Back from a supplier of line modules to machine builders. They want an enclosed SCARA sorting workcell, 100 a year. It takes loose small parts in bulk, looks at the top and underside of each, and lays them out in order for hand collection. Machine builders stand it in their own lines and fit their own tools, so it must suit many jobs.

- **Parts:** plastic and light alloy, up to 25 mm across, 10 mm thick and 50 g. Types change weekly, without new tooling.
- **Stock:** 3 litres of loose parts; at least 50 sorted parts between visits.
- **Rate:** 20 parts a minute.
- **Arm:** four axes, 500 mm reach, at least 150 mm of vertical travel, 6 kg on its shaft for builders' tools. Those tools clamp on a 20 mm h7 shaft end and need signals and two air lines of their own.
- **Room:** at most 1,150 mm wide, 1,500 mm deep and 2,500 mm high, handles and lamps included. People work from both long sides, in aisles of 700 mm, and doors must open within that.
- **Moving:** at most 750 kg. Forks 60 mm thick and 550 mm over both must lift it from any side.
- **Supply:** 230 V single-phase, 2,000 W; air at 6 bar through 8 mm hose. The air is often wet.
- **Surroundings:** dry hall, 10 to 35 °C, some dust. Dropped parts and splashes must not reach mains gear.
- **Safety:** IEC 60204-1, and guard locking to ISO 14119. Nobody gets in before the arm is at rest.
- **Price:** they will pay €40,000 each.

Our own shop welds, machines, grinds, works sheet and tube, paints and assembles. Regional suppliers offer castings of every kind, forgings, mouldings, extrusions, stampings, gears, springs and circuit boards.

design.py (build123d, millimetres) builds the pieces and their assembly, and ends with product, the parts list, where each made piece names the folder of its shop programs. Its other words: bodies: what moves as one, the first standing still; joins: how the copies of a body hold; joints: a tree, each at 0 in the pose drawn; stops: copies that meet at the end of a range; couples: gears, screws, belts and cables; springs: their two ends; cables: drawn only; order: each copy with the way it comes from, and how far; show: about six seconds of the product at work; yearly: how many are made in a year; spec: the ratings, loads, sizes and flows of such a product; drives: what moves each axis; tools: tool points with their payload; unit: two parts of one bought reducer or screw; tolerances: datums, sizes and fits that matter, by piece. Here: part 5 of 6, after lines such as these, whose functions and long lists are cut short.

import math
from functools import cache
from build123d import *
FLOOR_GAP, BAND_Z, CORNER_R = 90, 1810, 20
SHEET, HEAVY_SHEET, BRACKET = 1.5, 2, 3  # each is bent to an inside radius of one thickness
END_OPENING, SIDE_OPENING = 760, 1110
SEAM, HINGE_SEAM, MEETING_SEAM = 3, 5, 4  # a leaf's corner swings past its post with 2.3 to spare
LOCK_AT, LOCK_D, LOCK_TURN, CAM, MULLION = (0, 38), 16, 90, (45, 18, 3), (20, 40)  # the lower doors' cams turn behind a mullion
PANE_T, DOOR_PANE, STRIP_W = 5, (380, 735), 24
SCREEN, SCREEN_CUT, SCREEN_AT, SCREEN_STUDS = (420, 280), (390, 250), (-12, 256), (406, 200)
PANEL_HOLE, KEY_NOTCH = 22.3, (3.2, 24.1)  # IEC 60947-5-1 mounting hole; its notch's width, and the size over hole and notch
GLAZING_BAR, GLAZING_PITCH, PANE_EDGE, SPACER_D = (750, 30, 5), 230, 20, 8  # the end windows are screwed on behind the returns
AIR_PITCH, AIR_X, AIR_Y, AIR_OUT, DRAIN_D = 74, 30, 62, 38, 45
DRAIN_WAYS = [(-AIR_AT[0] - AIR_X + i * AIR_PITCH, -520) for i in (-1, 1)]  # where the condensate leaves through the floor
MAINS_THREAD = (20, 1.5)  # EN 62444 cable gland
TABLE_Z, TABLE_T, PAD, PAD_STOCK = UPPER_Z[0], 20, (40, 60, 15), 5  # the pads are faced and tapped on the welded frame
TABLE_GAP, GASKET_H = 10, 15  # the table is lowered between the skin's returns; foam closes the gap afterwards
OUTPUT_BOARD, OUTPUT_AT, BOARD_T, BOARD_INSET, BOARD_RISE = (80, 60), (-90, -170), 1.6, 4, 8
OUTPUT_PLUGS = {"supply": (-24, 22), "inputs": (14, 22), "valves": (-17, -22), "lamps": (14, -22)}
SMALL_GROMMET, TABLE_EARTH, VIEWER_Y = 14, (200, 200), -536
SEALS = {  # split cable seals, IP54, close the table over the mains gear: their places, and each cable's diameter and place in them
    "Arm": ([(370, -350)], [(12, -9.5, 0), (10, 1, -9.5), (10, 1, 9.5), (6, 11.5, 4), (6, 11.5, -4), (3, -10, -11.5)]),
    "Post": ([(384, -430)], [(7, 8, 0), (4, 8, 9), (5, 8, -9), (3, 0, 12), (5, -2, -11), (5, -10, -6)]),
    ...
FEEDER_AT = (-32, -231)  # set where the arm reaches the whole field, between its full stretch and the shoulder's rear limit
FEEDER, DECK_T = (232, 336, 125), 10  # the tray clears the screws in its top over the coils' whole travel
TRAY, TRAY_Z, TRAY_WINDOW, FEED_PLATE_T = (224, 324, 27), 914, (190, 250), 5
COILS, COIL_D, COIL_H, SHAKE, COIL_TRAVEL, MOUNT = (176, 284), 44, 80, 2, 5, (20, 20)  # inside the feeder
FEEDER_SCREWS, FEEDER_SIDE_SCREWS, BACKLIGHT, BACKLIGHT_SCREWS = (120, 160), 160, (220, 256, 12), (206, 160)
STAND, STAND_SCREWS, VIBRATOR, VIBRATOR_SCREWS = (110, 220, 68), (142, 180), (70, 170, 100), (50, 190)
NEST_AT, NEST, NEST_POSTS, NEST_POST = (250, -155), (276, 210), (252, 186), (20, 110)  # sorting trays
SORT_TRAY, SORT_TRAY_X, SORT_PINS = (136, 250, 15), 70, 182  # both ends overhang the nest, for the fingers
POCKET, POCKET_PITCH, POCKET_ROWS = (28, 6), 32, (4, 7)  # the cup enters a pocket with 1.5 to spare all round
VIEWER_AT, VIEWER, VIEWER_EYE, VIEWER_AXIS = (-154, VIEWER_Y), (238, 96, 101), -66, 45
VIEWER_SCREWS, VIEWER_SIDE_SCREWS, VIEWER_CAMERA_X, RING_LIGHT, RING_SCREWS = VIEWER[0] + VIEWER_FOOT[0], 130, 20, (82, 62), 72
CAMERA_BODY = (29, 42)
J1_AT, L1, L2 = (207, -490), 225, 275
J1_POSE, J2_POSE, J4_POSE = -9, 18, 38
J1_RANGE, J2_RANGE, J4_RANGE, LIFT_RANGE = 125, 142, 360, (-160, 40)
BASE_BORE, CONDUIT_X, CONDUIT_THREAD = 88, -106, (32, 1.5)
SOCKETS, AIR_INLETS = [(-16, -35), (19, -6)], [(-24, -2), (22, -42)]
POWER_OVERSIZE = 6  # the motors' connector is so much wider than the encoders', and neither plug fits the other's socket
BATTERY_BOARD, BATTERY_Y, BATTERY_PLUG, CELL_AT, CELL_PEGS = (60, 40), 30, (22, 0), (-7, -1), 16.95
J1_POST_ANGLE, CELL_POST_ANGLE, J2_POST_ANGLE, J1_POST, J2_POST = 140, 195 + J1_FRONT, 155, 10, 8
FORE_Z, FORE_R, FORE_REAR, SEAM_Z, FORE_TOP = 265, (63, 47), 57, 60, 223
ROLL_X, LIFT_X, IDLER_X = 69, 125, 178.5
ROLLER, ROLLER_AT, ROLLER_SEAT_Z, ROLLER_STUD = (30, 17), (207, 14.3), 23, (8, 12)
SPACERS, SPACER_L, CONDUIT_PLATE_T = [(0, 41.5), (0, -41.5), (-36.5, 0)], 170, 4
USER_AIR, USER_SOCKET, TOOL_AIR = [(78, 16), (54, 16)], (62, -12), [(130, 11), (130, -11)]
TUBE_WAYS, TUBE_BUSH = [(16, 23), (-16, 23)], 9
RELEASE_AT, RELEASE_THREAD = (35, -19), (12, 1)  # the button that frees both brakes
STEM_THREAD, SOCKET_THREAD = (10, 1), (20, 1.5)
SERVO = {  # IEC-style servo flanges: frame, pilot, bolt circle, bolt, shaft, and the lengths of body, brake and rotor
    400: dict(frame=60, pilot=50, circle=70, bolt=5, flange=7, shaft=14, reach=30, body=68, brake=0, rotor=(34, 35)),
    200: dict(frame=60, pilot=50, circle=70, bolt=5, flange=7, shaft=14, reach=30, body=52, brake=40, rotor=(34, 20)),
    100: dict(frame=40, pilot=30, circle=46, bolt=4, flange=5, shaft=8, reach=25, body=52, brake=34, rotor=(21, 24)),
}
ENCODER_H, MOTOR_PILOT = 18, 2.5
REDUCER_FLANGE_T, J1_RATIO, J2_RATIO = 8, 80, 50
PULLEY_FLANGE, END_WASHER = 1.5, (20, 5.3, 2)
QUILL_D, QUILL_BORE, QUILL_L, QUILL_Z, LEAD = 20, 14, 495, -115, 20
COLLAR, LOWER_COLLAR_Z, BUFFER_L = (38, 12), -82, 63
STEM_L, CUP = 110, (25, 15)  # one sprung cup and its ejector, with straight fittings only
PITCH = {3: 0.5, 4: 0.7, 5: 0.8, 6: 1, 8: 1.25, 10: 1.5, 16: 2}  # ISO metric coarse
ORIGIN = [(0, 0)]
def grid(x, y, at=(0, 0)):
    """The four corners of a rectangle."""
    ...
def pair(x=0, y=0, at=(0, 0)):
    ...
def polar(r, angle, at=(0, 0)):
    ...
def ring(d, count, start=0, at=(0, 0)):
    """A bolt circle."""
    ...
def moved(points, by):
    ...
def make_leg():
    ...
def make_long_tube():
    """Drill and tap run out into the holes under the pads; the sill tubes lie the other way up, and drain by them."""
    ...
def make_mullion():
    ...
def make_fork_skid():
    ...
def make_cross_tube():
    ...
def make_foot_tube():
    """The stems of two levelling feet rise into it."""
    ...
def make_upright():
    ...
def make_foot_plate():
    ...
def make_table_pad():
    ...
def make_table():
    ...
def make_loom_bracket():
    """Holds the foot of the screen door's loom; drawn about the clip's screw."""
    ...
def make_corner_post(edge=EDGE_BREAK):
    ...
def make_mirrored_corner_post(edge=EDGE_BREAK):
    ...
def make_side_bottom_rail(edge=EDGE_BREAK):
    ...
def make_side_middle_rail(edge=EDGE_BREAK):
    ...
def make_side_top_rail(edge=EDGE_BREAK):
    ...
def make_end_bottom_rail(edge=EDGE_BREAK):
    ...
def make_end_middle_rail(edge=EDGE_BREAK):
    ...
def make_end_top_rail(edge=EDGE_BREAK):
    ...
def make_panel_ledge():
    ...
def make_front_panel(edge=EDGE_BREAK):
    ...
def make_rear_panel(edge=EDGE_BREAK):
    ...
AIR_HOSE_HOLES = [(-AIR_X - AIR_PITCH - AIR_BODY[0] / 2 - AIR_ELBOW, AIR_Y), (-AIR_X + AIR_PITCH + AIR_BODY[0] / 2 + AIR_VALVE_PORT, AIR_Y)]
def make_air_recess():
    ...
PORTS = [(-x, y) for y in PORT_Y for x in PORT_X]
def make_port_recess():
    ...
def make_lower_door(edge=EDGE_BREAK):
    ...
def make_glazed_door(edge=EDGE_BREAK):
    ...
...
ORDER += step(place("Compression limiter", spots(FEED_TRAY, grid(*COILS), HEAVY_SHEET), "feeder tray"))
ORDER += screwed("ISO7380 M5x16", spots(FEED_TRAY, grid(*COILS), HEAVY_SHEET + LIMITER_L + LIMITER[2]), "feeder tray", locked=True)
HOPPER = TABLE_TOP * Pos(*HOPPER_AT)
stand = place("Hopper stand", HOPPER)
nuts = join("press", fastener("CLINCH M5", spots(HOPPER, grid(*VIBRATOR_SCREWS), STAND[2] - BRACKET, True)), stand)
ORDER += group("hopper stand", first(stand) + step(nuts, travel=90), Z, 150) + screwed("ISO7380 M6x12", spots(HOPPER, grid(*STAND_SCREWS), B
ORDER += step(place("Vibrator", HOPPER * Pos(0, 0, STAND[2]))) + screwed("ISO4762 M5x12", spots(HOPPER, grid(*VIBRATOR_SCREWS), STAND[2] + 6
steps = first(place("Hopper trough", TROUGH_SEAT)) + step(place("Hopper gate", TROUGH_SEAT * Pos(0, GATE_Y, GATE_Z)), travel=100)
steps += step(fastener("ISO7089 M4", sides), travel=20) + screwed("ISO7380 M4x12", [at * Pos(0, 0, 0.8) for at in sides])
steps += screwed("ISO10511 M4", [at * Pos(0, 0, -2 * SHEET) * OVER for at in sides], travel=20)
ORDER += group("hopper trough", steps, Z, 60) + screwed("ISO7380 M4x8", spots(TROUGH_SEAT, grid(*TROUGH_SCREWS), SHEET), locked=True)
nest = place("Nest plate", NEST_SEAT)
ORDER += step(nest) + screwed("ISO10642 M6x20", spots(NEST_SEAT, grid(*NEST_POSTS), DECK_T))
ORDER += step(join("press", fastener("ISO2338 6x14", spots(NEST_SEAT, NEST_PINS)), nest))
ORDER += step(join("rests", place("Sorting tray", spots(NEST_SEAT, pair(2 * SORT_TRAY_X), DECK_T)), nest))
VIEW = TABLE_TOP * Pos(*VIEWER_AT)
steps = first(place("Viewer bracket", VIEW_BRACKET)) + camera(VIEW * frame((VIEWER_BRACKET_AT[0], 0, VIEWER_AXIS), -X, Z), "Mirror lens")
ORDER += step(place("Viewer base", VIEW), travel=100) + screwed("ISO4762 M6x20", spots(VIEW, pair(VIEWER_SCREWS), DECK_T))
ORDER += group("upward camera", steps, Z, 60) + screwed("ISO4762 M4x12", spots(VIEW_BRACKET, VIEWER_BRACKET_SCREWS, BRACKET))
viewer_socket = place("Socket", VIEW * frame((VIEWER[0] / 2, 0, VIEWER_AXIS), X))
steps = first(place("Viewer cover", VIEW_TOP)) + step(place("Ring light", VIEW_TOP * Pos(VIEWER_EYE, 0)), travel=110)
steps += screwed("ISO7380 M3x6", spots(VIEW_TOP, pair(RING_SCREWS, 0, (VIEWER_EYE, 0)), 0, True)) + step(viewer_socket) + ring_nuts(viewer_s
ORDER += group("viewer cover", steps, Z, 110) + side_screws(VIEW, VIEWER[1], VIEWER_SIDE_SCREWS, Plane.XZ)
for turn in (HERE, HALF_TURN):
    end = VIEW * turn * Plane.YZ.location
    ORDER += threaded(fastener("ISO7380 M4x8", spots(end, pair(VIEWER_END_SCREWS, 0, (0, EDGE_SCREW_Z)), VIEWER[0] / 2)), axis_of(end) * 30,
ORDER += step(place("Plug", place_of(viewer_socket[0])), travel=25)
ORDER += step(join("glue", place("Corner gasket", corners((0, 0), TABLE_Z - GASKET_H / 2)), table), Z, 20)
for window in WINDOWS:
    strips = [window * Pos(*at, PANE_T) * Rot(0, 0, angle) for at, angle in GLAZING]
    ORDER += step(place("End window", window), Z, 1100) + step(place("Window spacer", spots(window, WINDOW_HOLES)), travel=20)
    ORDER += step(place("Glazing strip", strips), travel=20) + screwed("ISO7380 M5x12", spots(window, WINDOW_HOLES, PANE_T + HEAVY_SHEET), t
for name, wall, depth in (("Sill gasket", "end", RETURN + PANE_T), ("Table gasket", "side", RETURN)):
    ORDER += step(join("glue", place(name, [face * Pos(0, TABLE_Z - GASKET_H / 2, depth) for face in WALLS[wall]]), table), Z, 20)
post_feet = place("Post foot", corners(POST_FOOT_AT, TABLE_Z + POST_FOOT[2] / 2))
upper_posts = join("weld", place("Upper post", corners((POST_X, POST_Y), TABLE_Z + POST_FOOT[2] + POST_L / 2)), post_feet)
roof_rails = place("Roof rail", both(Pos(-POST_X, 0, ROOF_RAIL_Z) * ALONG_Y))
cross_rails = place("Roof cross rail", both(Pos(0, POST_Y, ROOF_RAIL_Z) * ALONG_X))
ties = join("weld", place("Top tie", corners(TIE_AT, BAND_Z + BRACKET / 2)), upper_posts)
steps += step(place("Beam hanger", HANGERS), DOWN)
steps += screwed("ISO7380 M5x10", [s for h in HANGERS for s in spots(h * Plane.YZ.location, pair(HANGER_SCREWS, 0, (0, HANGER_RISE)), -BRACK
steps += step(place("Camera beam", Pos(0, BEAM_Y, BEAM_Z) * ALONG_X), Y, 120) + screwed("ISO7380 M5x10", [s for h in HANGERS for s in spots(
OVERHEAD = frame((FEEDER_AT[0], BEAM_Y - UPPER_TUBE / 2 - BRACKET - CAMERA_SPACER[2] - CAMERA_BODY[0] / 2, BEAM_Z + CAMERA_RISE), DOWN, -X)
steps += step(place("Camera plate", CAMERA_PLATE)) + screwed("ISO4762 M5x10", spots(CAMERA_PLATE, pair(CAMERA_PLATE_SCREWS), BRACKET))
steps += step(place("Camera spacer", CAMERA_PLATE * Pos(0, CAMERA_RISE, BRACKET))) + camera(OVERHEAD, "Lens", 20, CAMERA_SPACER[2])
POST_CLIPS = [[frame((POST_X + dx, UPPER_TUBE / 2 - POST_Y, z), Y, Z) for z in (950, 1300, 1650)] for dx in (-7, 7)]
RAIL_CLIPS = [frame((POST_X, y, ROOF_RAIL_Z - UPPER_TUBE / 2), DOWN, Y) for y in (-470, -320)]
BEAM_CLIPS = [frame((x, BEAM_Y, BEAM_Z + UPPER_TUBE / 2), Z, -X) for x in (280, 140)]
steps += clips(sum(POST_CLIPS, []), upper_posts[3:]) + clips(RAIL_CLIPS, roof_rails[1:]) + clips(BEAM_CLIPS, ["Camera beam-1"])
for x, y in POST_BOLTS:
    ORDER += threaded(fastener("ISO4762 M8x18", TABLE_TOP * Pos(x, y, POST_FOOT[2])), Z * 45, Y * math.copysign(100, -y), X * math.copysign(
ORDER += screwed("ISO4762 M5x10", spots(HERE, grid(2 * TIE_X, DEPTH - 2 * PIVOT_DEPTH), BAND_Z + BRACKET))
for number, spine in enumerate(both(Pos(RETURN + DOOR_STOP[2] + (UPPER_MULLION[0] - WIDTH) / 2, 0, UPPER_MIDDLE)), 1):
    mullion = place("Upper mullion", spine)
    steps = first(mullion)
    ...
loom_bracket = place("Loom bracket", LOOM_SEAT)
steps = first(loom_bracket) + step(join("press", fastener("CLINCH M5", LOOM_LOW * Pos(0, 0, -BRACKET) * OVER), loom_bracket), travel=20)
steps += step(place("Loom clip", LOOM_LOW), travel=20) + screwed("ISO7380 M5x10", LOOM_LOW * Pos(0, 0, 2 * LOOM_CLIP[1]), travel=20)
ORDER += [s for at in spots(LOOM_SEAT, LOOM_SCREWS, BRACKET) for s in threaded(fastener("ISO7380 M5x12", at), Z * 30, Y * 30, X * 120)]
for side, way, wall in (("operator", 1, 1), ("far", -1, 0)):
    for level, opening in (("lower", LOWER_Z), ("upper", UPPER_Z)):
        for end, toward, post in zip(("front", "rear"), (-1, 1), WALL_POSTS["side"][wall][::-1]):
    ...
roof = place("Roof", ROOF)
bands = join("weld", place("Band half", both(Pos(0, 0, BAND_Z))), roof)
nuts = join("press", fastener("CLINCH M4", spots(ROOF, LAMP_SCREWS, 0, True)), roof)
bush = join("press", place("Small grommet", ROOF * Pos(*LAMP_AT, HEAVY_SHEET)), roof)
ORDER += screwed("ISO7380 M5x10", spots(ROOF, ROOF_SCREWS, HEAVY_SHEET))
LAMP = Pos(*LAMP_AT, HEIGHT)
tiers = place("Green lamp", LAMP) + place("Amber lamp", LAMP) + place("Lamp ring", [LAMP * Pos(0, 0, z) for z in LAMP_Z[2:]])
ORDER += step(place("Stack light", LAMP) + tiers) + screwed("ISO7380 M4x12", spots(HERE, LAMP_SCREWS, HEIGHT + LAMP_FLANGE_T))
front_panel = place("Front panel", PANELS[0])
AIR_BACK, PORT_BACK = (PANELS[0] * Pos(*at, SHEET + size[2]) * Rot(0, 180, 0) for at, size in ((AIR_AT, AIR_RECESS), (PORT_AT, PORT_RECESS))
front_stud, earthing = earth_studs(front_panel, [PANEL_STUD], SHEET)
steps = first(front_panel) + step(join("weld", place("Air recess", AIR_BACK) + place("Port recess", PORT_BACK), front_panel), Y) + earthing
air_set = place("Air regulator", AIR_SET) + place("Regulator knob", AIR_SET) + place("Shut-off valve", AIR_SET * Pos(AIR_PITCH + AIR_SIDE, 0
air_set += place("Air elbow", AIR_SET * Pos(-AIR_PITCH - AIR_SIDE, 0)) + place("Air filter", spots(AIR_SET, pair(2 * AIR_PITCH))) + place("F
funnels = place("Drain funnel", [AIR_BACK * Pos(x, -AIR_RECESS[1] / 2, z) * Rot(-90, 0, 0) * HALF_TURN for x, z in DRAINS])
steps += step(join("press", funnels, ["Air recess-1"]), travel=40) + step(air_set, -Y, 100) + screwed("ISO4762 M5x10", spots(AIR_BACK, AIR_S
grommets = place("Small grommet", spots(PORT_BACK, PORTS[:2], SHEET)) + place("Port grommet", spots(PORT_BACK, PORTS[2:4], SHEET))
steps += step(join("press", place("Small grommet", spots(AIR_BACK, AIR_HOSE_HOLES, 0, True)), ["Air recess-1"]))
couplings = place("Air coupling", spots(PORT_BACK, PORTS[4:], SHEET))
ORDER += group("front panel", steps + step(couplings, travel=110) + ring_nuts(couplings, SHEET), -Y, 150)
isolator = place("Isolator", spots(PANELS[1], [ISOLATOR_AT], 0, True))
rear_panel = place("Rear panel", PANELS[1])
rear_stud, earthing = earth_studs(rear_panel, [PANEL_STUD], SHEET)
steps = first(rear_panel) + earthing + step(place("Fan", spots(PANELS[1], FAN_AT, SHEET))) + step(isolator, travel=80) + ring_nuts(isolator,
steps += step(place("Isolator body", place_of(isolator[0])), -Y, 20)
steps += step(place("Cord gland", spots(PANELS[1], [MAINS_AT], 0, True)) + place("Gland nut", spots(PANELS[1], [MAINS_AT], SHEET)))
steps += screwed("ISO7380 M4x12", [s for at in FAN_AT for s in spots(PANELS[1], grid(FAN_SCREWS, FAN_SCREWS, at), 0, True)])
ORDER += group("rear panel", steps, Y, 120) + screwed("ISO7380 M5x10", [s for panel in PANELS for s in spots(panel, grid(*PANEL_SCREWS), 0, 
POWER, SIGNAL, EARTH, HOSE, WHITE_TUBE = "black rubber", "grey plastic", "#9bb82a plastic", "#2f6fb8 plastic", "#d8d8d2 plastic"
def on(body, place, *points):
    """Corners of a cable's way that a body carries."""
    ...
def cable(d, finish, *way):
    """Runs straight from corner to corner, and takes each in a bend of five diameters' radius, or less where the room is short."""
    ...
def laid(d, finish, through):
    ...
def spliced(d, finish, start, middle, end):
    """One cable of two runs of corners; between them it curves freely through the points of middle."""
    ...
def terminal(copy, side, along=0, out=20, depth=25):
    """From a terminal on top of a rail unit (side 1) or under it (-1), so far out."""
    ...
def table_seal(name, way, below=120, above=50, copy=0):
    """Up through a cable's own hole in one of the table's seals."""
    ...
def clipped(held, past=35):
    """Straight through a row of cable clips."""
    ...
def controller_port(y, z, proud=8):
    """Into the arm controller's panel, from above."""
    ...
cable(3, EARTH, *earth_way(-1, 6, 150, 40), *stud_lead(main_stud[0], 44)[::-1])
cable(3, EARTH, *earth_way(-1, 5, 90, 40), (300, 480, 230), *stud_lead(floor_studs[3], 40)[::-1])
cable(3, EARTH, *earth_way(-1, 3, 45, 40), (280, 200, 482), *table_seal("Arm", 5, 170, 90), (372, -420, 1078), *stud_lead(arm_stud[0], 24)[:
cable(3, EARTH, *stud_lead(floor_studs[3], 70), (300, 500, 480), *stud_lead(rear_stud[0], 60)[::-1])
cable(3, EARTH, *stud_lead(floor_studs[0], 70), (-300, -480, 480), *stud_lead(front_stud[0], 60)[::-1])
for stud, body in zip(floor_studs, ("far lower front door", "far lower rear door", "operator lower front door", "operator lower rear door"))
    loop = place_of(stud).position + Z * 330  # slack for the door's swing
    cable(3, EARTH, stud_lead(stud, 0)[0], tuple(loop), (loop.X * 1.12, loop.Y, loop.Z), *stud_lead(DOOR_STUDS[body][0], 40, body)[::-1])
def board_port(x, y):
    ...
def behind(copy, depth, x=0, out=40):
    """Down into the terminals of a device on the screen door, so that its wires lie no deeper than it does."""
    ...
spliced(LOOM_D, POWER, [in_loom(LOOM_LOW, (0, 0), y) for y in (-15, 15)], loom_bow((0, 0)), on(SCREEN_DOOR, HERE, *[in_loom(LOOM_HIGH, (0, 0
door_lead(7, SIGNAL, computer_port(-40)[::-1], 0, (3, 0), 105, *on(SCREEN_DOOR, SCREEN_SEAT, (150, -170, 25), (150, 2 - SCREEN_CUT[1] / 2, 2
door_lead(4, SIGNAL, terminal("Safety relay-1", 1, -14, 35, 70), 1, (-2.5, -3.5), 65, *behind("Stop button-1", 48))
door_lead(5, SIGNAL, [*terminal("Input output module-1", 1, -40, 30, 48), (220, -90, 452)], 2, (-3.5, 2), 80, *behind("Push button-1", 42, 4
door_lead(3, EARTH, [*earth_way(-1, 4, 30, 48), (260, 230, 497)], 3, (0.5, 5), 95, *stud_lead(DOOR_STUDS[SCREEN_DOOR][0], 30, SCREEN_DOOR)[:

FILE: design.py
for k in (1, 2):
    cable(4, SIGNAL, *behind(f"Push button-{k}", 42, -4)[::-1], *behind(f"Push button-{k + 1}", 42, 4))

# ---------------------------------------------------------------- up the front post: lamp and overhead camera
cable(5, SIGNAL, *board_port(*OUTPUT_PLUGS["lamps"])[::-1], (200, -250, 300), *table_seal("Post", 5, 140, 45), *clipped(POST_CLIPS[0], 50),
      point(LAMP, 0, 0, -60), point(LAMP, 0, 0, LAMP_Z[0]))
cable(5, SIGNAL, *terminal("Network switch-1", 1, 0, 35, 55), (230, 60, 462), *table_seal("Post", 4, 140, 35), clipped(POST_CLIPS[1], 70)[0],
      clipped(POST_CLIPS[1], 170)[1], *clipped(RAIL_CLIPS, 45), *clipped(BEAM_CLIPS, 50), point(OVERHEAD, -45, 0, -75), point(OVERHEAD, 0, 0, -75), point(OVERHEAD, 0, 0, -CAMERA_BODY[1] / 2 - 8))


# ---------------------------------------------------------------- feeder, hopper, upward camera
def into_feeder(k, depth):
    dx, dz = polar(3.5, 72 * k)
    return [*table_seal("Feeder", k, 70, FEEDER_PORT_Z + dz), point(FEED, dx, FEEDER[1] / 2 + 45, FEEDER_PORT_Z + dz), point(FEED, dx, depth, FEEDER_PORT_Z + dz)]


for k, (x, y) in enumerate(grid(*COILS)):
    cable(4, POWER, *terminal("Feeder driver-1", 1, 9 * k - 27, 30, 60), *into_feeder(k, y), point(FEED, x - math.copysign(COIL_D / 2 - 2, x), y, FEEDER_PORT_Z))
cable(4, POWER, *terminal("Light controller-1", 1, -9, 45, 60), *into_feeder(4, 90), point(FEED_TOP, 0, 90, SHEET + BACKLIGHT[2]))
cable(4, POWER, *terminal("Feeder driver-1", 1, 20, 35, 70), *table_seal("Feeder", 5, 70, STAND[2] + 23), point(HOPPER, 90, 0, STAND[2] + 23), point(HOPPER, VIBRATOR[0] / 2, 0, STAND[2] + 23))
VIEWER_SOCKET = place_of(viewer_socket[0])
for k, start in enumerate((terminal("Network switch-1", 1, -8, 40, 45), terminal("Light controller-1", -1, 9, 30, 60))):
    into_plug = point(VIEW, VIEWER[0] / 2 + 30, 6 * k - 3, VIEWER_AXIS)
    cable(5, POWER, *start, (210, start[1][1], start[1][2]), (210, -400, 560), *table_seal("Viewer", k, 140, VIEWER_AXIS), into_plug)
cable(5, SIGNAL, point(VIEWER_SOCKET, 0, 0, -10), point(VIEW, VIEWER_BRACKET_AT[0] + CAMERA_BODY[1] / 2 + 8, 0, VIEWER_AXIS))
cable(4, POWER, *[point(VIEW, x, 0, z) for x, z in ((VIEWER[0] / 2 - 16, VIEWER_AXIS + 6), (86, VIEWER_AXIS + 6), (60, 93), (VIEWER_EYE + RING_LIGHT[0] / 2, 93))])

# ---------------------------------------------------------------- arm
ARCH = [(-114, 310, 0), (-48, 444, 58), (31, 467, 90), (150, 432, 130)]  # on the inner arm: along it, height, and lean from upright
FORE_GLAND, BASE_GLAND = place_of("Conduit gland-2"), place_of("Conduit gland-1")
ARCH_SECTIONS = [("inner arm" if k else "frame", ARM * Pos(x, 0, z) * Rot(0, lean, 0)) for k, (x, z, lean) in enumerate(ARCH)]  # its first leg stays over the base
SIDE_CABLE, SIDE_CABLE_AT, SIDE_TUBES, TIE_D = 12, (-23, -8), pair(26, 0, (0, 17)), 2.4  # what is tied along the conduit, across its section


def arch(d, finish, start, end, at=(0, 0)):
    """From the base to the forearm along the conduit; start and end are corners as for a cable."""
    spliced(d, finish, start, [(body, point(section, *at, 0), axis_of(section)) for body, section in ARCH_SECTIONS], end)


arch(CONDUIT_D, POWER, [point(BASE_GLAND, 0, 0, z) for z in (20, GLAND_H + 20)], on("forearm", FORE_GLAND, (0, 0, GLAND_H + 5), (0, 0, 20)))


def cable_tie(body, section):
    bundle, through = [((0, 0), CONDUIT_D), (SIDE_CABLE_AT, SIDE_CABLE), *[(at, 6) for at in SIDE_TUBES]], []
    for angle in range(0, 361, 30):
        outermost = max((Vector(polar((d + TIE_D) / 2, angle, at)) for at, d in bundle), key=Vector(polar(1, angle)).dot)
        through.append((body, Vector(point(section, *outermost)), axis_of(section, Vector(polar(1, angle + 90)))))
    laid(TIE_D, "white plastic", through)


for body, section in ARCH_SECTIONS[::2]:
    cable_tie(body, section)


def harness(d, finish, source, slot, *way):
    """A lead from the base's connector plate through the conduit; slot is its place in the bundle."""
    x, y = BUNDLE[slot] if slot is not None else (0, 0)
    past_cell = [point(BASE, CONDUIT_X - x + aside, y, z) for aside, z in ((12, 138), (0, 168))]
    up = [point(CONNECTORS, *source), point(CONNECTORS, *source[:2], x - 41), *past_cell, point(BASE_GLAND, -x, y, GLAND_H + 20)]
    arch(d, finish, up, on("forearm", FORE, (x, y, FORE_TOP + GLAND_H), (x, y, way[0]), *way[1:]), (-x, y))


def motor_plug(axis, watts):
    """The end of a motor's plug that lies toward its encoder."""
    size = SERVO[watts]
    return [point(FORE.inverse() * place_of(f"{axis} stator-1"), size["frame"] / 2 + 5, 0, 2 - size["body"] - out) for out in (30, 0)]


def encoder_end(axis, watts):
    size = SERVO[watts]
    return point(FORE.inverse() * place_of(f"{axis} encoder-1"), 0, 0, -size["body"] - ENCODER_H)


POWER_PINS, SIGNAL_PINS = ([(x + dx, y + dy, BRACKET - 16) for dx, dy in ring(6, 5)] for x, y in SOCKETS)
harness(4.5, POWER, POWER_PINS[0], 4, 172, *motor_plug("Elbow", 400))
harness(4.5, POWER, POWER_PINS[1], 2, 176, (36, 25, 170), *motor_plug("Roll", 100))
harness(4.5, POWER, POWER_PINS[2], 6, 160, (70, -41, 142), (LIFT_X + 35, -41, 142), (LIFT_X + 35, -10, 142))
RELEASE_PINS = [point(FORE.inverse() * TOP, RELEASE_AT[0] + dx, RELEASE_AT[1], -RELEASE_DEPTH) for dx in (-2.5, 2.5)]
# Both brakes: their lead runs by the release button to the lift brake, and on from there to the roll brake.
harness(4, POWER, POWER_PINS[3], 5, 180, (*RELEASE_PINS[0][:2], 180), RELEASE_PINS[0])
cable(3, POWER, *on("forearm", FORE, RELEASE_PINS[1], (*RELEASE_PINS[1][:2], 184), (LIFT_X - 30, RELEASE_AT[1], 184)))
cable(3, POWER, *on("forearm", FORE, (LIFT_X - 15, -30, 172), (LIFT_X - 15, -42, 172), (ROLL_X, -42, 154), (ROLL_X, -20, 154)))
harness(4, SIGNAL, SIGNAL_PINS[0], None, 170, encoder_end("Elbow", 400))
harness(4, SIGNAL, SIGNAL_PINS[1], 7, 170, (ROLL_X - 16, -2, 170))
harness(4, SIGNAL, SIGNAL_PINS[2], 0, 190, (70, 0, 203), (LIFT_X - 25, 0, 203))
for (x, y), slot, at, z in zip(AIR_INLETS, (1, 3), USER_AIR[::-1], (188, 183)):  # two spare lines, for other tools
    harness(4, HOSE, (x, y, -6), slot, z, (*at, z), (*at, FORE_TOP - 10))
cable(4.5, POWER, point(CONNECTORS, *POWER_PINS[4]), point(BASE, -70, 16, 58), point(BASE, -70, 0, 114), point(BASE, -41, 0, 114))
cable(4, SIGNAL, point(CONNECTORS, *SIGNAL_PINS[3]), point(BASE, -80, -19, 85), point(BASE, -55, -15, 55), point(BASE, 0, 0, 55), point(BASE, 0, 0, 82))
cable(2, SIGNAL, point(CONNECTORS, *SIGNAL_PINS[4]), point(BASE, -108, -22, 85), point(BATTERY, *BATTERY_PLUG, 18), point(BATTERY, *BATTERY_PLUG, BOARD_T))
for k, plug in enumerate(arm_sockets):
    seat = place_of(plug)
    over = [(-300, -400 - 14 * k, 590), (200, -400 - 14 * k, 590)]
    cable(10, (POWER, SIGNAL)[k], *controller_port(-100 + 50 * k, 85)[::-1], *over, *table_seal("Arm", 1 + k, 150, 70), (425, -385 + 15 * k, 930 + 20 * k), point(seat, 0, 0, 85), point(seat, 0, 0, 40))
arch(SIDE_CABLE, POWER, [*terminal("Input output module-1", 1, 0, 50, 40), (260, -50, 472), *table_seal("Arm", 0, 200, 70), (345, -395, 1000), (345, -440, 1200), (345, -480, 1300)],
     on("forearm", TOP, (*USER_SOCKET, 60), (*USER_SOCKET, 34)), SIDE_CABLE_AT)

# ---------------------------------------------------------------- air: coupling, air set, valves, and along the conduit to the ejector
def air_port(k):
    return [point(AIR_BACK, *AIR_HOSE_HOLES[k], z) for z in (AIR_OUT - 12, -50)]


# Two air lines for the user's tools, from the port recess to the arm's base; the first passes in front of the power plug.
for k, ((x, y), aside) in enumerate(zip(AIR_INLETS, ([(395, -535, 985)], []))):
    cable(4, HOSE, *[point(PORT_BACK, *PORTS[k], z) for z in (40, -60)], *table_seal("User", k, 150), *aside, *[point(CONNECTORS, x, y, z) for z in (50, 11)])
# The first coupling and the two large grommets are spare, for the user's own lines.
cable(8, HOSE, *[point(place_of(couplings[1]), 0, 0, z) for z in (-15, -80)], *air_port(1)[::-1])
cable(8, HOSE, *air_port(0), (-100, -420, 200), (90, -400, 190), point(VALVE, -100, -65, 50), point(VALVE, 0, -65, 17), point(VALVE, 0, -8, 17))
for funnel, (x, y) in zip(funnels, DRAIN_WAYS):  # condensate, to a can or drain under the cabinet
    outlet = point(place_of(funnel), 0, 10 - DRAIN_OUTLET[0], DRAIN_OUTLET[1])
    cable(6, WHITE_TUBE, outlet, (x, y, outlet[2]), (x, y, FLOOR_GAP + 5))
for k, (way, fitting, port) in enumerate(zip(TUBE_WAYS, TOOL_AIR, EJECTOR_PORTS[::-1])):
    side = 1 - 2 * k
    up = [point(VALVE, 11 * side, z, 17) for z in (8, 55)] + [(240, 130, 330), *table_seal("Arm", 3 + k, 170, 70), (400, -420 + 4 * side, 1000)]
    up += [point(BASE_GLAND, -34 + 8 * k, 12 + 7 * k, z) for z in (30, 110)]
    down = [(*way, FORE_TOP + GLAND_H), (*way, 172), (40, 22 * side, 132), (40, 22 * side, 57), (85, 20 * side, 40), (*fitting, 42), (*fitting, 4)]
    arch(6, WHITE_TUBE, up, on("forearm", FORE, *down), SIDE_TUBES[k])
    hang_down = on("forearm", FORE, (*fitting, -4), (*fitting, -75))
    round_shaft = on("tool shaft", TOOL, *[(*polar(58 + 7 * k, angle), z) for angle, z in ((130, 15), (200, 12), (255, 14), (305, 18))], (*port, 22), (*port, EJECTOR[3] + 7))
    cable(6, POWER, *hang_down, *round_shaft)

def copies(name, piece):
    return [where * piece for where in PLACES[name]]


if __name__ == "__main__":
    assembly = Compound(children=[
        *copies("Leg", make_leg()),  # Leg
        *copies("Foot tube", make_foot_tube()),  # Foot tube
        *copies("Cross tube", make_cross_tube()),  # Cross tube
        *copies("Long tube", make_long_tube()),  # Long tube
        *copies("Upright", make_upright()),  # Upright
        *copies("Mullion", make_mullion()),  # Mullion
        *copies("Fork skid", make_fork_skid()),  # Fork skid
        *copies("Foot plate", make_foot_plate()),  # Foot plate
        *copies("Table pad", make_table_pad()),  # Table pad
        *copies("Floor pan", make_floor_pan()),  # Floor pan
        *copies("Corner post", make_corner_post()),  # Corner post
        *copies("Mirrored corner post", make_mirrored_corner_post()),  # Mirrored corner post
        *copies("Side bottom rail", make_side_bottom_rail()),  # Side bottom rail
        *copies("Side middle rail", make_side_middle_rail()),  # Side middle rail
        *copies("Side top rail", make_side_top_rail()),  # Side top rail
        *copies("End bottom rail", make_end_bottom_rail()),  # End bottom rail
        *copies("End middle rail", make_end_middle_rail()),  # End middle rail
        *copies("End top rail", make_end_top_rail()),  # End top rail
        *copies("Door stop", make_door_stop()),  # Door stop
        *copies("Glazing bar", make_glazing_bar()),  # Glazing bar
        *copies("Panel ledge", make_panel_ledge()),  # Panel ledge
        *copies("Levelling foot", make_levelling_foot()),  # Levelling foot
        *copies("Backplate", make_backplate()),  # Backplate
        *copies("DIN rail", make_din_rail()),  # DIN rail
        *copies("Mains filter", make_rail_unit("Mains filter")),  # Mains filter
        *copies("Breaker", make_rail_unit("Breaker")),  # Breaker
        *copies("Contactor", make_rail_unit("Contactor")),  # Contactor
        *copies("Power supply", make_rail_unit("Power supply")),  # Power supply
        *copies("Safety relay", make_rail_unit("Safety relay")),  # Safety relay
        *copies("Feeder driver", make_rail_unit("Feeder driver")),  # Feeder driver
        *copies("Light controller", make_rail_unit("Light controller")),  # Light controller
        *copies("Earth terminal", make_rail_unit("Earth terminal")),  # Earth terminal
        *copies("Terminal block", make_rail_unit("Terminal block")),  # Terminal block
        *copies("Input output module", make_rail_unit("Input output module")),  # Input output module
        *copies("Network switch", make_rail_unit("Network switch")),  # Network switch
        *copies("Output board", make_output_board()),  # Output board
        *copies("Solenoid valve", make_solenoid_valve()),  # Solenoid valve
        *copies("Arm controller", make_controller()),  # Arm controller
        *copies("Vision computer", make_vision_computer()),  # Vision computer
        *copies("Pedestal half", make_pedestal_half()),  # Pedestal half
        *copies("Pedestal top", make_pedestal_top()),  # Pedestal top
        *copies("Pedestal bottom", make_pedestal_bottom()),  # Pedestal bottom
        *copies("Table", make_table()),  # Table
        *copies("Nest post", make_nest_post()),  # Nest post
        *copies("Arm cable seal", make_cable_seal("Arm")),  # Arm cable seal
        *copies("Post cable seal", make_cable_seal("Post")),  # Post cable seal
        *copies("Feeder cable seal", make_cable_seal("Feeder")),  # Feeder cable seal
        *copies("Viewer cable seal", make_cable_seal("Viewer")),  # Viewer cable seal
        *copies("Lock cable seal", make_cable_seal("Lock")),  # Lock cable seal
        *copies("User cable seal", make_cable_seal("User")),  # User cable seal
        *copies("Motor flange", make_motor_flange()),  # Motor flange
        *copies("Shoulder stator", make_stator(400)),  # Shoulder stator
        *copies("Shoulder rotor", make_rotor(400)),  # Shoulder rotor
        *copies("Shoulder encoder", make_encoder(400)),  # Shoulder encoder
        *copies("Shoulder wave generator", make_wave_generator(25)),  # Shoulder wave generator
        *copies("Shoulder reducer", make_reducer_housing(25)),  # Shoulder reducer
        *copies("Shoulder output bearing", make_output_bearing(25)),  # Shoulder output bearing
        *copies("Shoulder flexspline", make_flexspline(25)),  # Shoulder flexspline
        *copies("Base", make_base()),  # Base
        *copies("Stop buffer", make_buffer(J1_POST)),  # Stop buffer
        *copies("Elbow stop buffer", make_buffer(J2_POST)),  # Elbow stop buffer
        *copies("Conduit gland", make_conduit_gland()),  # Conduit gland
        *copies("Connector plate", make_connector_plate()),  # Connector plate
        *copies("Socket", make_socket()),  # Socket
        *copies("Ring nut", make_sleeve(29, PANEL_THREAD[0], 5)),  # Ring nut
        *copies("Power socket", make_socket(POWER_OVERSIZE)),  # Power socket
        *copies("Power ring nut", make_sleeve(29 + POWER_OVERSIZE, PANEL_THREAD[0] + POWER_OVERSIZE, 5)),  # Power ring nut
        *copies("User air union", make_air_union(4)),  # User air union
        *copies("Battery board", make_battery_board()),  # Battery board
        *copies("Inner arm", make_inner_arm()),  # Inner arm
        *copies("Shoulder cap", make_shoulder_cap()),  # Shoulder cap
        *copies("Forearm chassis", make_forearm_chassis()),  # Forearm chassis
        *copies("Elbow reducer", make_reducer_housing(20)),  # Elbow reducer
        *copies("Elbow output bearing", make_output_bearing(20)),  # Elbow output bearing
        *copies("Elbow flexspline", make_flexspline(20)),  # Elbow flexspline
        *copies("Elbow stator", make_stator(400)),  # Elbow stator
        *copies("Elbow rotor", make_rotor(400)),  # Elbow rotor
        *copies("Elbow encoder", make_encoder(400)),  # Elbow encoder
        *copies("Elbow wave generator", make_wave_generator(20)),  # Elbow wave generator
        *copies("Tool air union", make_air_union(6)),  # Tool air union
        *copies("Spline nut bearing", make_nut_ring("spline")),  # Spline nut bearing
        *copies("Spline nut", make_nut("spline")),  # Spline nut
        *copies("Spline pulley", make_spline_pulley()),  # Spline pulley
        *copies("Tension eccentric", make_tension_eccentric()),  # Tension eccentric
        *copies("Roller post", make_roller_post()),  # Roller post
        *copies("Tension roller", make_sleeve(ROLLER[0], ROLLER_AXLE + 0.04, ROLLER[1])),  # Tension roller
        *copies("Intermediate shaft", make_intermediate_shaft()),  # Intermediate shaft
        *copies("Key", make_key()),  # Key
        *copies("Pinion", make_pinion()),  # Pinion
        *copies("Idler pulley", make_idler_pulley()),  # Idler pulley
        *copies("Bearing inner ring", make_bearing_ring(False)),  # Bearing inner ring
        *copies("Bearing outer ring", make_bearing_ring(True)),  # Bearing outer ring
        *copies("Roll output belt", make_belt("pinion", "spline", L2 - IDLER_X, 15, (ROLLER_AT[0] - IDLER_X, ROLLER_AT[1]))),  # Roll output belt
        *copies("Roll stator", make_stator(100)),  # Roll stator
        *copies("Roll rotor", make_rotor(100)),  # Roll rotor
        *copies("Roll encoder", make_encoder(100)),  # Roll encoder
        *copies("Roll brake", make_brake(100)),  # Roll brake
        *copies("Roll motor plate", make_roll_motor_plate()),  # Roll motor plate
        *copies("Roll motor belt", make_belt("pinion", "idler", IDLER_X - ROLL_X, 9)),  # Roll motor belt
        *copies("Nut bracket", make_nut_bracket()),  # Nut bracket
        *copies("Screw nut bearing", make_nut_ring("screw")),  # Screw nut bearing
        *copies("Screw nut", make_nut("screw")),  # Screw nut
        *copies("Screw pulley", make_screw_pulley()),  # Screw pulley
        *copies("Lift belt", make_belt("lift", "screw", L2 - LIFT_X, 15)),  # Lift belt
        *copies("Lift buffer", make_sleeve(36, 23, BUFFER_L)),  # Lift buffer
        *copies("Lift stator", make_stator(200)),  # Lift stator
        *copies("Lift rotor", make_rotor(200)),  # Lift rotor
        *copies("Lift encoder", make_encoder(200)),  # Lift encoder
        *copies("Lift brake", make_brake(200)),  # Lift brake
        *copies("Lift pulley", make_lift_pulley()),  # Lift pulley
        *copies("End washer", make_sleeve(*END_WASHER)),  # End washer
        *copies("Lift motor plate", make_lift_motor_plate()),  # Lift motor plate
        *copies("Screw spline shaft", make_quill()),  # Screw spline shaft
        *copies("Stop collar", make_collar()),  # Stop collar
        *copies("Hexagon spacer", make_spacer()),  # Hexagon spacer
        *copies("Conduit plate", make_conduit_plate()),  # Conduit plate
        *copies("Tube grommet", make_grommet(TUBE_BUSH, CONDUIT_PLATE_T, 6.2)),  # Tube grommet
        *copies("User socket", make_user_socket()),  # User socket
        *copies("Brake release button", make_brake_release()),  # Brake release button
        *copies("Forearm cover", make_forearm_cover()),  # Forearm cover
        *copies("Arm underside", make_arm_underside()),  # Arm underside
        *copies("Tool holder", make_tool_holder()),  # Tool holder
        *copies("Ejector", make_ejector()),  # Ejector
        *copies("Push-in fitting", make_push_in_fitting()),  # Push-in fitting
        *copies("Level compensator", make_stem()),  # Level compensator
        *copies("Suction cup", make_suction_cup()),  # Suction cup
        *copies("Plug", make_plug()),  # Plug
        *copies("Power plug", make_plug(POWER_OVERSIZE)),  # Power plug
        *copies("Feeder base", make_feeder_base()),  # Feeder base
        *copies("Voice coil", make_voice_coil_magnet()),  # Voice coil
        *copies("Voice coil rod", make_voice_coil_rod()),  # Voice coil rod
        *copies("Feeder housing", make_feeder_housing()),  # Feeder housing
        *copies("Backlight", make_backlight()),  # Backlight

        *copies("Port grommet", make_grommet(PANEL_HOLE, SHEET, 11)),  # Port grommet
        *copies("Feeder spring", make_feeder_spring()),  # Feeder spring
        *copies("Tray mount", make_tray_mount()),  # Tray mount
        *copies("Feeder tray", make_feeder_tray()),  # Feeder tray
        *copies("Feeder plate", make_feeder_plate()),  # Feeder plate
        *copies("Feeder rim", make_feeder_rim()),  # Feeder rim
        *copies("Compression limiter", make_limiter()),  # Compression limiter
        *copies("Hopper stand", make_hopper_stand()),  # Hopper stand
        *copies("Vibrator", make_vibrator()),  # Vibrator
        *copies("Hopper trough", make_hopper_trough()),  # Hopper trough
        *copies("Hopper gate", make_hopper_gate()),  # Hopper gate
        *copies("Nest plate", make_nest_plate()),  # Nest plate
        *copies("Sorting tray", make_sorting_tray()),  # Sorting tray
        *copies("Viewer bracket", make_viewer_bracket()),  # Viewer bracket
        *copies("Camera", make_camera()),  # Camera
        *copies("Mirror lens", make_mirror_lens()),  # Mirror lens
        *copies("Viewer base", make_viewer_base()),  # Viewer base
        *copies("Viewer cover", make_viewer_cover()),  # Viewer cover
        *copies("Ring light", make_ring_light()),  # Ring light
        *copies("Post foot", make_post_foot()),  # Post foot
        *copies("Upper post", make_upper_post()),  # Upper post
        *copies("Roof rail", make_roof_rail()),  # Roof rail
        *copies("Roof cross rail", make_roof_cross_rail()),  # Roof cross rail
        *copies("Top tie", make_top_tie()),  # Top tie
        *copies("Beam hanger", make_beam_hanger()),  # Beam hanger
        *copies("Camera beam", make_camera_beam()),  # Camera beam
        *copies("Camera plate", make_camera_plate()),  # Camera plate
        *copies("Camera spacer", make_camera_spacer()),  # Camera spacer
        *copies("Lens", make_lens()),  # Lens
        *copies("Cable clip", make_cable_clip()),  # Cable clip
        *copies("Upper mullion", make_upper_mullion()),  # Upper mullion
        *copies("Loom bracket", make_loom_bracket()),  # Loom bracket
        *copies("Loom clip", make_loom_clip()),  # Loom clip
        *copies("Door switch", make_door_switch()),  # Door switch
        *copies("Lower door", make_lower_door()),  # Lower door
        *copies("Door pull", make_pull()),  # Door pull
        *copies("Lock barrel", make_lock_barrel()),  # Lock barrel
        *copies("Lock cam", make_lock_cam()),  # Lock cam
        *copies("Key guide", make_key_guide()),  # Key guide
        *copies("Door stiffener", make_door_stiffener()),  # Door stiffener
        *copies("Door catch", make_door_catch()),  # Door catch
        *copies("Door strike", make_strike()),  # Door strike
        *copies("Pivot washer", make_sleeve(16, 8.2, SEAM)),  # Pivot washer
        *copies("Door pivot", make_pivot_screw()),  # Door pivot
        *copies("Screen door", make_screen_door()),  # Screen door
        *copies("Touchscreen", make_touchscreen()),  # Touchscreen
        *copies("Display", make_display()),  # Display
        *copies("Button strip", make_button_strip()),  # Button strip
        *copies("Stop button", make_stop_button()),  # Stop button
        *copies("Push button", make_push_button()),  # Push button
        *copies("Glazed door", make_glazed_door()),  # Glazed door
        *copies("Door pane", make_door_pane()),  # Door pane
        *copies("Retaining strip", make_retaining_strip()),  # Retaining strip
        *copies("Cross strip", make_cross_strip()),  # Cross strip
        *copies("End window", make_end_window()),  # End window
        *copies("Window spacer", make_sleeve(SPACER_D, 5.3, PANE_T)),  # Window spacer
        *copies("Glazing strip", make_glazing_strip()),  # Glazing strip
        *copies("Sill gasket", make_gasket(WINDOW_W, TABLE_GAP - PANE_T)),  # Sill gasket
        *copies("Table gasket", make_gasket(SIDE_OPENING, TABLE_GAP)),  # Table gasket
        *copies("Corner gasket", make_corner_gasket()),  # Corner gasket
        *copies("Roof", make_roof()),  # Roof
        *copies("Band half", make_band_half()),  # Band half
        *copies("Small grommet", make_grommet(SMALL_GROMMET, HEAVY_SHEET, 8.5)),  # Small grommet
        *copies("Stack light", make_stack_light()),  # Stack light
        *copies("Green lamp", make_lamp_tier(1)),  # Green lamp
        *copies("Amber lamp", make_lamp_tier(2)),  # Amber lamp
        *copies("Lamp ring", make_lamp_ring()),  # Lamp ring
        *copies("Front panel", make_front_panel()),  # Front panel
        *copies("Air recess", make_air_recess()),  # Air recess
        *copies("Drain funnel", make_drain_funnel()),  # Drain funnel
        *copies("Port recess", make_port_recess()),  # Port recess
        *copies("Air regulator", make_air_regulator()),  # Air regulator
        *copies("Regulator knob", make_air_knob()),  # Regulator knob
        *copies("Shut-off valve", make_air_valve()),  # Shut-off valve
        *copies("Air elbow", make_air_elbow()),  # Air elbow
        *copies("Air filter", make_air_head()),  # Air filter
        *copies("Filter bowl", make_air_bowl()),  # Filter bowl
        *copies("Air coupling", make_bulkhead_coupling()),  # Air coupling
        *copies("Isolator", make_isolator()),  # Isolator
        *copies("Rear panel", make_rear_panel()),  # Rear panel
        *copies("Fan", make_fan()),  # Fan
        *copies("Isolator body", make_isolator_body()),  # Isolator body
        *copies("Cord gland", make_cord_gland()),  # Cord gland
        *copies("Gland nut", make_gland_nut()),  # Gland nut
        *copies("Button screw M3x6", standard("ISO7380 M3x6")),  # Button screw M3x6
        *copies("Button screw M3x6 with thread lock", standard("ISO7380 M3x6")),  # Button screw M3x6 with thread lock
        *copies("Button screw M4x10 with thread lock", standard("ISO7380 M4x10")),  # Button screw M4x10 with thread lock
        *copies("Button screw M4x12", standard("ISO7380 M4x12")),  # Button screw M4x12
        *copies("Button screw M4x8", standard("ISO7380 M4x8")),  # Button screw M4x8
        *copies("Button screw M4x8 with thread lock", standard("ISO7380 M4x8")),  # Button screw M4x8 with thread lock
        *copies("Button screw M5x10", standard("ISO7380 M5x10")),  # Button screw M5x10
        *copies("Button screw M5x10 with thread lock", standard("ISO7380 M5x10")),  # Button screw M5x10 with thread lock
        *copies("Button screw M5x12", standard("ISO7380 M5x12")),  # Button screw M5x12
        *copies("Button screw M5x16 with thread lock", standard("ISO7380 M5x16")),  # Button screw M5x16 with thread lock
        *copies("Button screw M6x12", standard("ISO7380 M6x12")),  # Button screw M6x12
        *copies("Cap screw M10x16 with thread lock", standard("ISO4762 M10x16")),  # Cap screw M10x16 with thread lock
        *copies("Cap screw M10x20", standard("ISO4762 M10x20")),  # Cap screw M10x20
        *copies("Cap screw M10x35", standard("ISO4762 M10x35")),  # Cap screw M10x35
        *copies("Cap screw M3x10", standard("ISO4762 M3x10")),  # Cap screw M3x10
        *copies("Cap screw M3x20", standard("ISO4762 M3x20")),  # Cap screw M3x20
        *copies("Cap screw M3x6", standard("ISO4762 M3x6")),  # Cap screw M3x6
        *copies("Cap screw M4x10 with thread lock", standard("ISO4762 M4x10")),  # Cap screw M4x10 with thread lock
        *copies("Cap screw M4x12", standard("ISO4762 M4x12")),  # Cap screw M4x12
        *copies("Cap screw M4x14 with thread lock", standard("ISO4762 M4x14")),  # Cap screw M4x14 with thread lock
        *copies("Cap screw M4x20 with thread lock", standard("ISO4762 M4x20")),  # Cap screw M4x20 with thread lock
        *copies("Cap screw M4x30 with thread lock", standard("ISO4762 M4x30")),  # Cap screw M4x30 with thread lock
        *copies("Cap screw M5x10", standard("ISO4762 M5x10")),  # Cap screw M5x10
        *copies("Cap screw M5x12 with thread lock", standard("ISO4762 M5x12")),  # Cap screw M5x12 with thread lock
        *copies("Cap screw M5x14 with thread lock", standard("ISO4762 M5x14")),  # Cap screw M5x14 with thread lock
        *copies("Cap screw M5x16 with thread lock", standard("ISO4762 M5x16")),  # Cap screw M5x16 with thread lock
        *copies("Cap screw M5x20 with thread lock", standard("ISO4762 M5x20")),  # Cap screw M5x20 with thread lock
        *copies("Cap screw M5x25 with thread lock", standard("ISO4762 M5x25")),  # Cap screw M5x25 with thread lock
        *copies("Cap screw M5x50 with thread lock", standard("ISO4762 M5x50")),  # Cap screw M5x50 with thread lock
        *copies("Cap screw M6x20", standard("ISO4762 M6x20")),  # Cap screw M6x20
        *copies("Cap screw M6x25 with thread lock", standard("ISO4762 M6x25")),  # Cap screw M6x25 with thread lock
        *copies("Cap screw M6x30", standard("ISO4762 M6x30")),  # Cap screw M6x30
        *copies("Cap screw M6x30 with thread lock", standard("ISO4762 M6x30")),  # Cap screw M6x30 with thread lock
        *copies("Cap screw M8x18", standard("ISO4762 M8x18")),  # Cap screw M8x18
        *copies("Cap screw M8x18 with thread lock", standard("ISO4762 M8x18")),  # Cap screw M8x18 with thread lock
        *copies("Cap screw M8x25", standard("ISO4762 M8x25")),  # Cap screw M8x25
        *copies("Clinch nut M4", standard("CLINCH M4")),  # Clinch nut M4
        *copies("Clinch nut M5", standard("CLINCH M5")),  # Clinch nut M5
        *copies("Clinch nut M6", standard("CLINCH M6")),  # Clinch nut M6
        *copies("Countersunk screw M5x12 with thread lock", standard("ISO10642 M5x12")),  # Countersunk screw M5x12 with thread lock
        *copies("Countersunk screw M6x16 with thread lock", standard("ISO10642 M6x16")),  # Countersunk screw M6x16 with thread lock
        *copies("Countersunk screw M6x20", standard("ISO10642 M6x20")),  # Countersunk screw M6x20
        *copies("Dowel 10x28", standard("ISO2338 10x28")),  # Dowel 10x28
        *copies("Dowel 12x40", standard("ISO2338 12x40")),  # Dowel 12x40
        *copies("Dowel 4x10", standard("ISO2338 4x10")),  # Dowel 4x10
        *copies("Dowel 4x16", standard("ISO2338 4x16")),  # Dowel 4x16
        *copies("Dowel 6x14", standard("ISO2338 6x14")),  # Dowel 6x14
        *copies("Dowel 6x20", standard("ISO2338 6x20")),  # Dowel 6x20
        *copies("Lock nut M4", standard("ISO10511 M4")),  # Lock nut M4
        *copies("Lock nut M5", standard("ISO10511 M5")),  # Lock nut M5
        *copies("O-ring 53x1.5", standard("ORING 53x1.5")),  # O-ring 53x1.5
        *copies("O-ring 58x2", standard("ORING 58x2")),  # O-ring 58x2
        *copies("O-ring 5x1.5", standard("ORING 5x1.5")),  # O-ring 5x1.5
        *copies("O-ring 76x2", standard("ORING 76x2")),  # O-ring 76x2
        *copies("Set screw M10x10 with thread lock", standard("ISO4026 M10x10")),  # Set screw M10x10 with thread lock
        *copies("Set screw M4x5 with thread lock", standard("ISO4026 M4x5")),  # Set screw M4x5 with thread lock
        *copies("Set screw M5x8 with thread lock", standard("ISO4026 M5x8")),  # Set screw M5x8 with thread lock
        *copies("Standoff M3x10", standard("STANDOFF M3x10")),  # Standoff M3x10
        *copies("Stud M4x15", standard("STUD M4x15")),  # Stud M4x15
        *copies("Stud M5x16", standard("STUD M5x16")),  # Stud M5x16
        *copies("Thin nut M16", standard("ISO4035 M16")),  # Thin nut M16
        *copies("Washer M4", standard("ISO7089 M4")),  # Washer M4
        *copies("Washer M5", standard("ISO7089 M5")),  # Washer M5
    ])


# ================================================================ product
STEEL, SHEET_STEEL, ALUMINIUM, CASTING = "mild steel S235", "steel DC01", "aluminium 6061-T6", "aluminium A356"
CREAM, WHITE, IVORY, GREY, DARK_GREY = "#dfddc9 paint", "#f1eee3 paint", "#e2ddc8 paint", "#9c9e98 paint", "#4c4c4b paint"
BLACK, BAND, ANODISED, ZINC, BLACK_PLASTIC, SMOKED = "#1a1a1c paint", "#2a2426 paint", "black anodised aluminium", "zinc steel", "black plastic", "#252a44 clear"
MOTORS = {
    "Shoulder": "AC servo motor 400 W 1.27 N m 6000 rpm 200 V with absolute encoder and shaft seal, shoulder",
    "Elbow": "AC servo motor 400 W 1.27 N m 6000 rpm 200 V with absolute encoder and shaft seal, elbow",
    "Lift": "AC servo motor 200 W 0.64 N m 6000 rpm 200 V with absolute encoder and 24 V brake 1.3 N m",
    "Roll": "AC servo motor 100 W 0.32 N m 6000 rpm 200 V with absolute encoder and 24 V brake 0.32 N m",
}
GEARS = {
    "Shoulder": f"strain wave reducer size 25, {J1_RATIO}:1, with crossed-roller output bearing",
    "Elbow": f"strain wave reducer size 20, {J2_RATIO}:1, with crossed-roller output bearing",
}
SCREW_UNIT = f"rotary ball screw spline {QUILL_D} mm, lead {LEAD}, with angular-contact nut bearings"
ROLLER_UNIT, ISOLATOR_UNIT = "belt tension roller 30 x 17 on needle bearings, on a post with M8 stud and thread lock", "lockable two-pole mains isolator switch 230 V 20 A, with anti-rotation lug"
SCREEN_UNIT, LAMP_UNIT = "panel touchscreen 15.6 inch, 24 V 20 W", "two-tier LED stack light with buzzer, 24 V 5 W"
AIR_UNIT, COIL_UNIT = "air set G1/4, 10 bar: shut-off valve, filter, regulator with gauge, mist separator", "voice coil actuator with guide bushes and keyed rod, 10 mm travel, 24 V 20 W, 25 N"
PULL_UNIT = "snap-in recessed pull 60 x 120, with quarter-turn key barrel and detent, or key guide bush"


def made(material, finish, *names):
    return {name: {"folder": name.lower().replace(" ", "_"), "material": material, "finish": finish} for name in names}


def bought(name, finish=None, material=None, grams=None, threads=None):
    return {key: value for key, value in dict(bought=name, finish=finish, material=material, grams=grams, threads=threads).items() if value}


def female(size, points, z, depth, on=Plane.XY, is_male=False):
    d, pitch = size if isinstance(size, tuple) else (size, PITCH[size])
    return [{"male": is_male, "d": d, "pitch": pitch, "from": point(on.location, x, y, z), "to": point(on.location, x, y, z + depth)} for x, y in points]


def male(size, points, z, depth, on=Plane.XY):
    return female(size, points, z, depth, on, True)


def hinge(name, on, moves, at, span=None):
    return {"name": name, "type": "hinge", "on": on, "moves": moves, "at": point(at, 0, 0, 0), "axis": [0, 0, 1], **({"range": span} if span else {})}


def dowel_holes(points, z):
    """Held close, as they line the screw nut up with the spline nut."""
    return [{"at": [x, y, z], "size": "H7", "position": 0.025} for x, y in points]


def motor_of(axis):
    return [f"{axis} stator-1", f"{axis} rotor-1"]


def reaching(x, y, z, roll=0, hand=1):
    """Joint values that put the cup at a point, with the elbow bent to one hand or the other."""
    dx, dy = x - J1_AT[0], y - J1_AT[1]
    elbow = hand * math.acos((dx * dx + dy * dy - L1 * L1 - L2 * L2) / (2 * L1 * L2))
    shoulder = math.atan2(dy, dx) % math.tau - math.atan2(L2 * math.sin(elbow), L1 + L2 * math.cos(elbow))
    return {"shoulder": round(math.degrees(shoulder) - 180 - J1_POSE, 1), "elbow": round(math.degrees(elbow) - J2_POSE, 1), "lift": round(z - CUP_AT[2]), "roll": roll}


CUP_AT = point(STEM, 0, 0, -STEM_L - CUP[1])
CARRY_Z, PICK_Z, PLACE_Z = CUP_AT[2] + LIFT_RANGE[1] - 1, TRAY_Z + HEAVY_SHEET + FEED_PLATE_T + 5, TABLE_Z + NEST_POST[1] + DECK_T + SORT_TRAY[2]
PICK, EYE = moved([(-30, -20)], FEEDER_AT)[0], moved([(VIEWER_EYE, 0)], VIEWER_AT)[0]
POCKET_AT = moved(POCKETS, (NEST_AT[0] - SORT_TRAY_X, NEST_AT[1]))[(len(POCKETS) - POCKET_ROWS[1]) // 2]

product = {
    "name": "Enclosed SCARA sorting workcell",
    "yearly": 100,
    "pieces": {
        **made(STEEL, CREAM, "Leg", "Foot tube", "Cross tube", "Long tube", "Upright", "Mullion", "Fork skid", "Foot plate", "Table pad", "Upper post",
               "Post foot", "Top tie", "Door stop", "Door stiffener", "Glazing bar", "Upper mullion", "Loom bracket"),
        **made(SHEET_STEEL, CREAM, "Floor pan", "Corner post", "Mirrored corner post", "Side bottom rail", "Side middle rail", "Side top rail",
               "End bottom rail", "End middle rail", "End top rail", "Panel ledge", "Front panel", "Air recess", "Port recess", "Rear panel",
               "Lower door", "Glazed door", "Screen door", "Retaining strip", "Cross strip", "Glazing strip"),
        **made(STEEL, "#c9c6c0 paint", "Table"),
        **made("PC", SMOKED, "Door pane"),
        **made("PC", "clear", "End window"),
        **made(ALUMINIUM, "aluminium", "Feeder base", "Nest post", "Motor flange", "Nut bracket", "Pinion", "Lift pulley",
               "Idler pulley", "Spline pulley", "Screw pulley", "Tension eccentric", "Tool holder"),
        **made(SHEET_STEEL, BLACK, "Button strip"),
        **made(STEEL, BLACK, "Roof rail", "Roof cross rail", "Camera beam", "Camera plate", "Hopper stand", "Viewer bracket", "Conduit plate"),
        **made(SHEET_STEEL, BAND, "Band half", "Roof"),
        **made(STEEL, GREY, "Beam hanger"),
        **made("galvanised steel DX51D", ZINC, "Backplate"),
        **made("FR4", "green plastic", "Output board", "Battery board"),
        **made(SHEET_STEEL, GREY, "Feeder housing"),
        **made("aluminium 5052-H32", ANODISED, "Feeder tray"),
        **made("acetal (POM)", "white plastic", "Feeder plate"),
        **made("stainless steel 304", "stainless steel", "Feeder spring", "Hopper trough", "Hopper gate"),
        **made(ALUMINIUM, ANODISED, "Nest plate", "Viewer base", "Camera spacer"),
        **made("acetal (POM)", BLACK_PLASTIC, "Sorting tray", "Feeder rim"),
        **made(SHEET_STEEL, "#2e2e30 paint", "Viewer cover"),
        **made(STEEL, DARK_GREY, "Pedestal half", "Pedestal bottom", "Pedestal top"),
        **made(CASTING, WHITE, "Base", "Inner arm"),
        **made(STEEL, ZINC, "Connector plate", "Lift motor plate", "Roll motor plate"),
        **made(SHEET_STEEL, WHITE, "Shoulder cap", "Arm underside"),
        **made(CASTING, IVORY, "Forearm chassis"),
        **made("PC-ABS V0", "#e2ddc8 plastic", "Forearm cover"),
        **made("steel C45", "steel", "Intermediate shaft"),
        "Levelling foot": bought("levelling foot 90, M16 stem, 10 kN", "#6b6a58 paint", "steel", 900, male(16, ORIGIN, 125, -67)),
        "Door pivot": bought("shoulder screw ISO 7379 8 x 10, M6, with thread lock", "steel", "steel", 11, male(6, ORIGIN, -PIVOT_SHOULDER, -11)),
        "Pivot washer": bought("acetal thrust washer 8.2 x 16 x 3", "white plastic", "acetal (POM)", 1),
        "Door pull": bought(PULL_UNIT, BLACK_PLASTIC, "PA6", 65),
        "Lock barrel": bought(PULL_UNIT, "chrome", "zinc", 70, female(5, ORIGIN, CAM_Z + CAM[2] - 0.2, -12.8)),
        "Key guide": bought(PULL_UNIT, "chrome", "zinc", 18),
        "Lock cam": bought("flat cam 45 for a quarter-turn lock", ZINC, "steel", 20),
        "Door switch": bought("two-channel guard locking switch, spring-locked, released by 24 V 3 W or by a triangular key at its auxiliary release, holds 1000 N",
                              BLACK_PLASTIC, "PBT", 200),
        "Door strike": bought("tongue actuator for the guard locking switch", "stainless steel", "stainless steel", 28),
        "Door catch": bought("flat pot magnet 16 with M4 stud, 40 N", ZINC, "steel", 6, male(4, ORIGIN, 0, -6)),
        "Window spacer": bought("plain spacer 8 x 5 for M5", ZINC, "steel", 1),
        "Sill gasket": bought("self-adhesive EPDM foam strip 7 x 15", "#c9c6c0 rubber", "foam", 12),
        "Table gasket": bought("self-adhesive EPDM foam strip 14 x 15", "#c9c6c0 rubber", "foam", 32),
        "Corner gasket": bought("self-adhesive EPDM foam corner 15 thick, cut 3 oversize", "#c9c6c0 rubber", "foam", 14),
        "Drain funnel": bought("push-in rubber drain funnel 45 for 6 mm hose", "black rubber", "rubber NBR", 10),
        "Tray mount": bought("rubber bobbin mount 20 x 20, M5 male and female", "black rubber", "rubber NR", 16, male(5, ORIGIN, 0, -8) + female(5, ORIGIN, MOUNT[1], -7)),
        "Compression limiter": bought("flanged compression limiter 8 x 8 for M5", ZINC, "steel", 2),
        "Key": bought("parallel key DIN 6885 A 3 x 3 x 20", "steel", "steel", 1.4),
        "End washer": bought("shaft end washer 5.3 x 20 x 2", "blackened steel", "steel", 4.5),
        "Roller post": bought(ROLLER_UNIT, "steel", "steel", 27, male(ROLLER_STUD[0], ORIGIN, 0, -ROLLER_STUD[1])),
        "Tension roller": bought(ROLLER_UNIT, "steel", "steel", 80),
        "Touchscreen": bought(SCREEN_UNIT, "#55535c paint", "aluminium", 3600, male(4, grid(*SCREEN_STUDS), 0, 10)),
        "Display": bought(SCREEN_UNIT, "#c6c3d8 paint", "glass", 400),
        "Stop button": bought("one-piece emergency stop button 22 mm, two NC contacts, 24 V 3 A", "#a81c28 plastic", "PC", 70, male(PANEL_THREAD, ORIGIN, 0, -PANEL_THREAD_L)),
        "Push button": bought("one-piece push button 22 mm, one NO contact, 24 V 3 A", "#3c403c plastic", "PC", 40, male(PANEL_THREAD, ORIGIN, 0, -PANEL_THREAD_L)),
        "Brake release button": bought("momentary push button M12x1, one NO contact, 24 V 2 A", BLACK_PLASTIC, "PA6", 5, male(RELEASE_THREAD, ORIGIN, 0, -10)),
        "Ring nut": bought("ring nut M22x1", "zinc steel", "zinc", 8, female(PANEL_THREAD, ORIGIN, 0, 5)),
        "Isolator": bought(ISOLATOR_UNIT, "#b02020 plastic", "PC", 60, male(PANEL_THREAD, ORIGIN, 0, -PANEL_THREAD_L)),
        "Isolator body": bought(ISOLATOR_UNIT, "#44474c plastic", "PA6", 120),
        "Air coupling": bought("bulkhead quick coupling M22x1 for 8 mm tube", "chrome", "brass", 110, male(PANEL_THREAD, ORIGIN, 0, -PANEL_THREAD_L)),
        "Socket": bought("keyed circular panel socket, 19 poles, 250 V 8 A", "chrome", "zinc", 40, male(PANEL_THREAD, ORIGIN, 0, -PANEL_THREAD_L) + male(SOCKET_THREAD, ORIGIN, 4, 10)),
        "Plug": bought("keyed circular plug, 19 poles, 250 V 8 A", "blackened steel", "zinc", 60, female(SOCKET_THREAD, ORIGIN, 4, 10.5)),
        "Power socket": bought("keyed circular power socket, 17 poles, 250 V 13 A", "chrome", "zinc", 65,
                               male(wider(PANEL_THREAD, POWER_OVERSIZE), ORIGIN, 0, -PANEL_THREAD_L) + male(wider(SOCKET_THREAD, POWER_OVERSIZE), ORIGIN, 4, 10)),
        "Power plug": bought("keyed circular power plug, 17 poles, 250 V 13 A", "blackened steel", "zinc", 90, female(wider(SOCKET_THREAD, POWER_OVERSIZE), ORIGIN, 4, 10.5)),
        "Power ring nut": bought("ring nut M28x1", "zinc steel", "zinc", 11, female(wider(PANEL_THREAD, POWER_OVERSIZE), ORIGIN, 0, 5)),
        **{f"{name} cable seal": bought(f"split cable seal 40 with strain relief, IP54, for {len(ways)} cables", "#b9b8b2 rubber", "rubber EPDM", 20) for name, (_, ways) in SEALS.items()},
        "Cable clip": bought("self-adhesive cable clip for 4 to 5 mm", BLACK_PLASTIC, "PA6", 0.6),
        "Loom clip": bought("rubber-lined P-clip DIN 3016 16 x 12, for M5", ZINC, "steel", 7),
        "Cord gland": bought("cable gland M20x1.5 with cord grip, for 6 to 12 mm", BLACK_PLASTIC, "PA6", 11, male(MAINS_THREAD, ORIGIN, 0, -9)),
        "Gland nut": bought("gland lock nut M20x1.5", BLACK_PLASTIC, "PA6", 3, female(MAINS_THREAD, ORIGIN, 0, 6)),
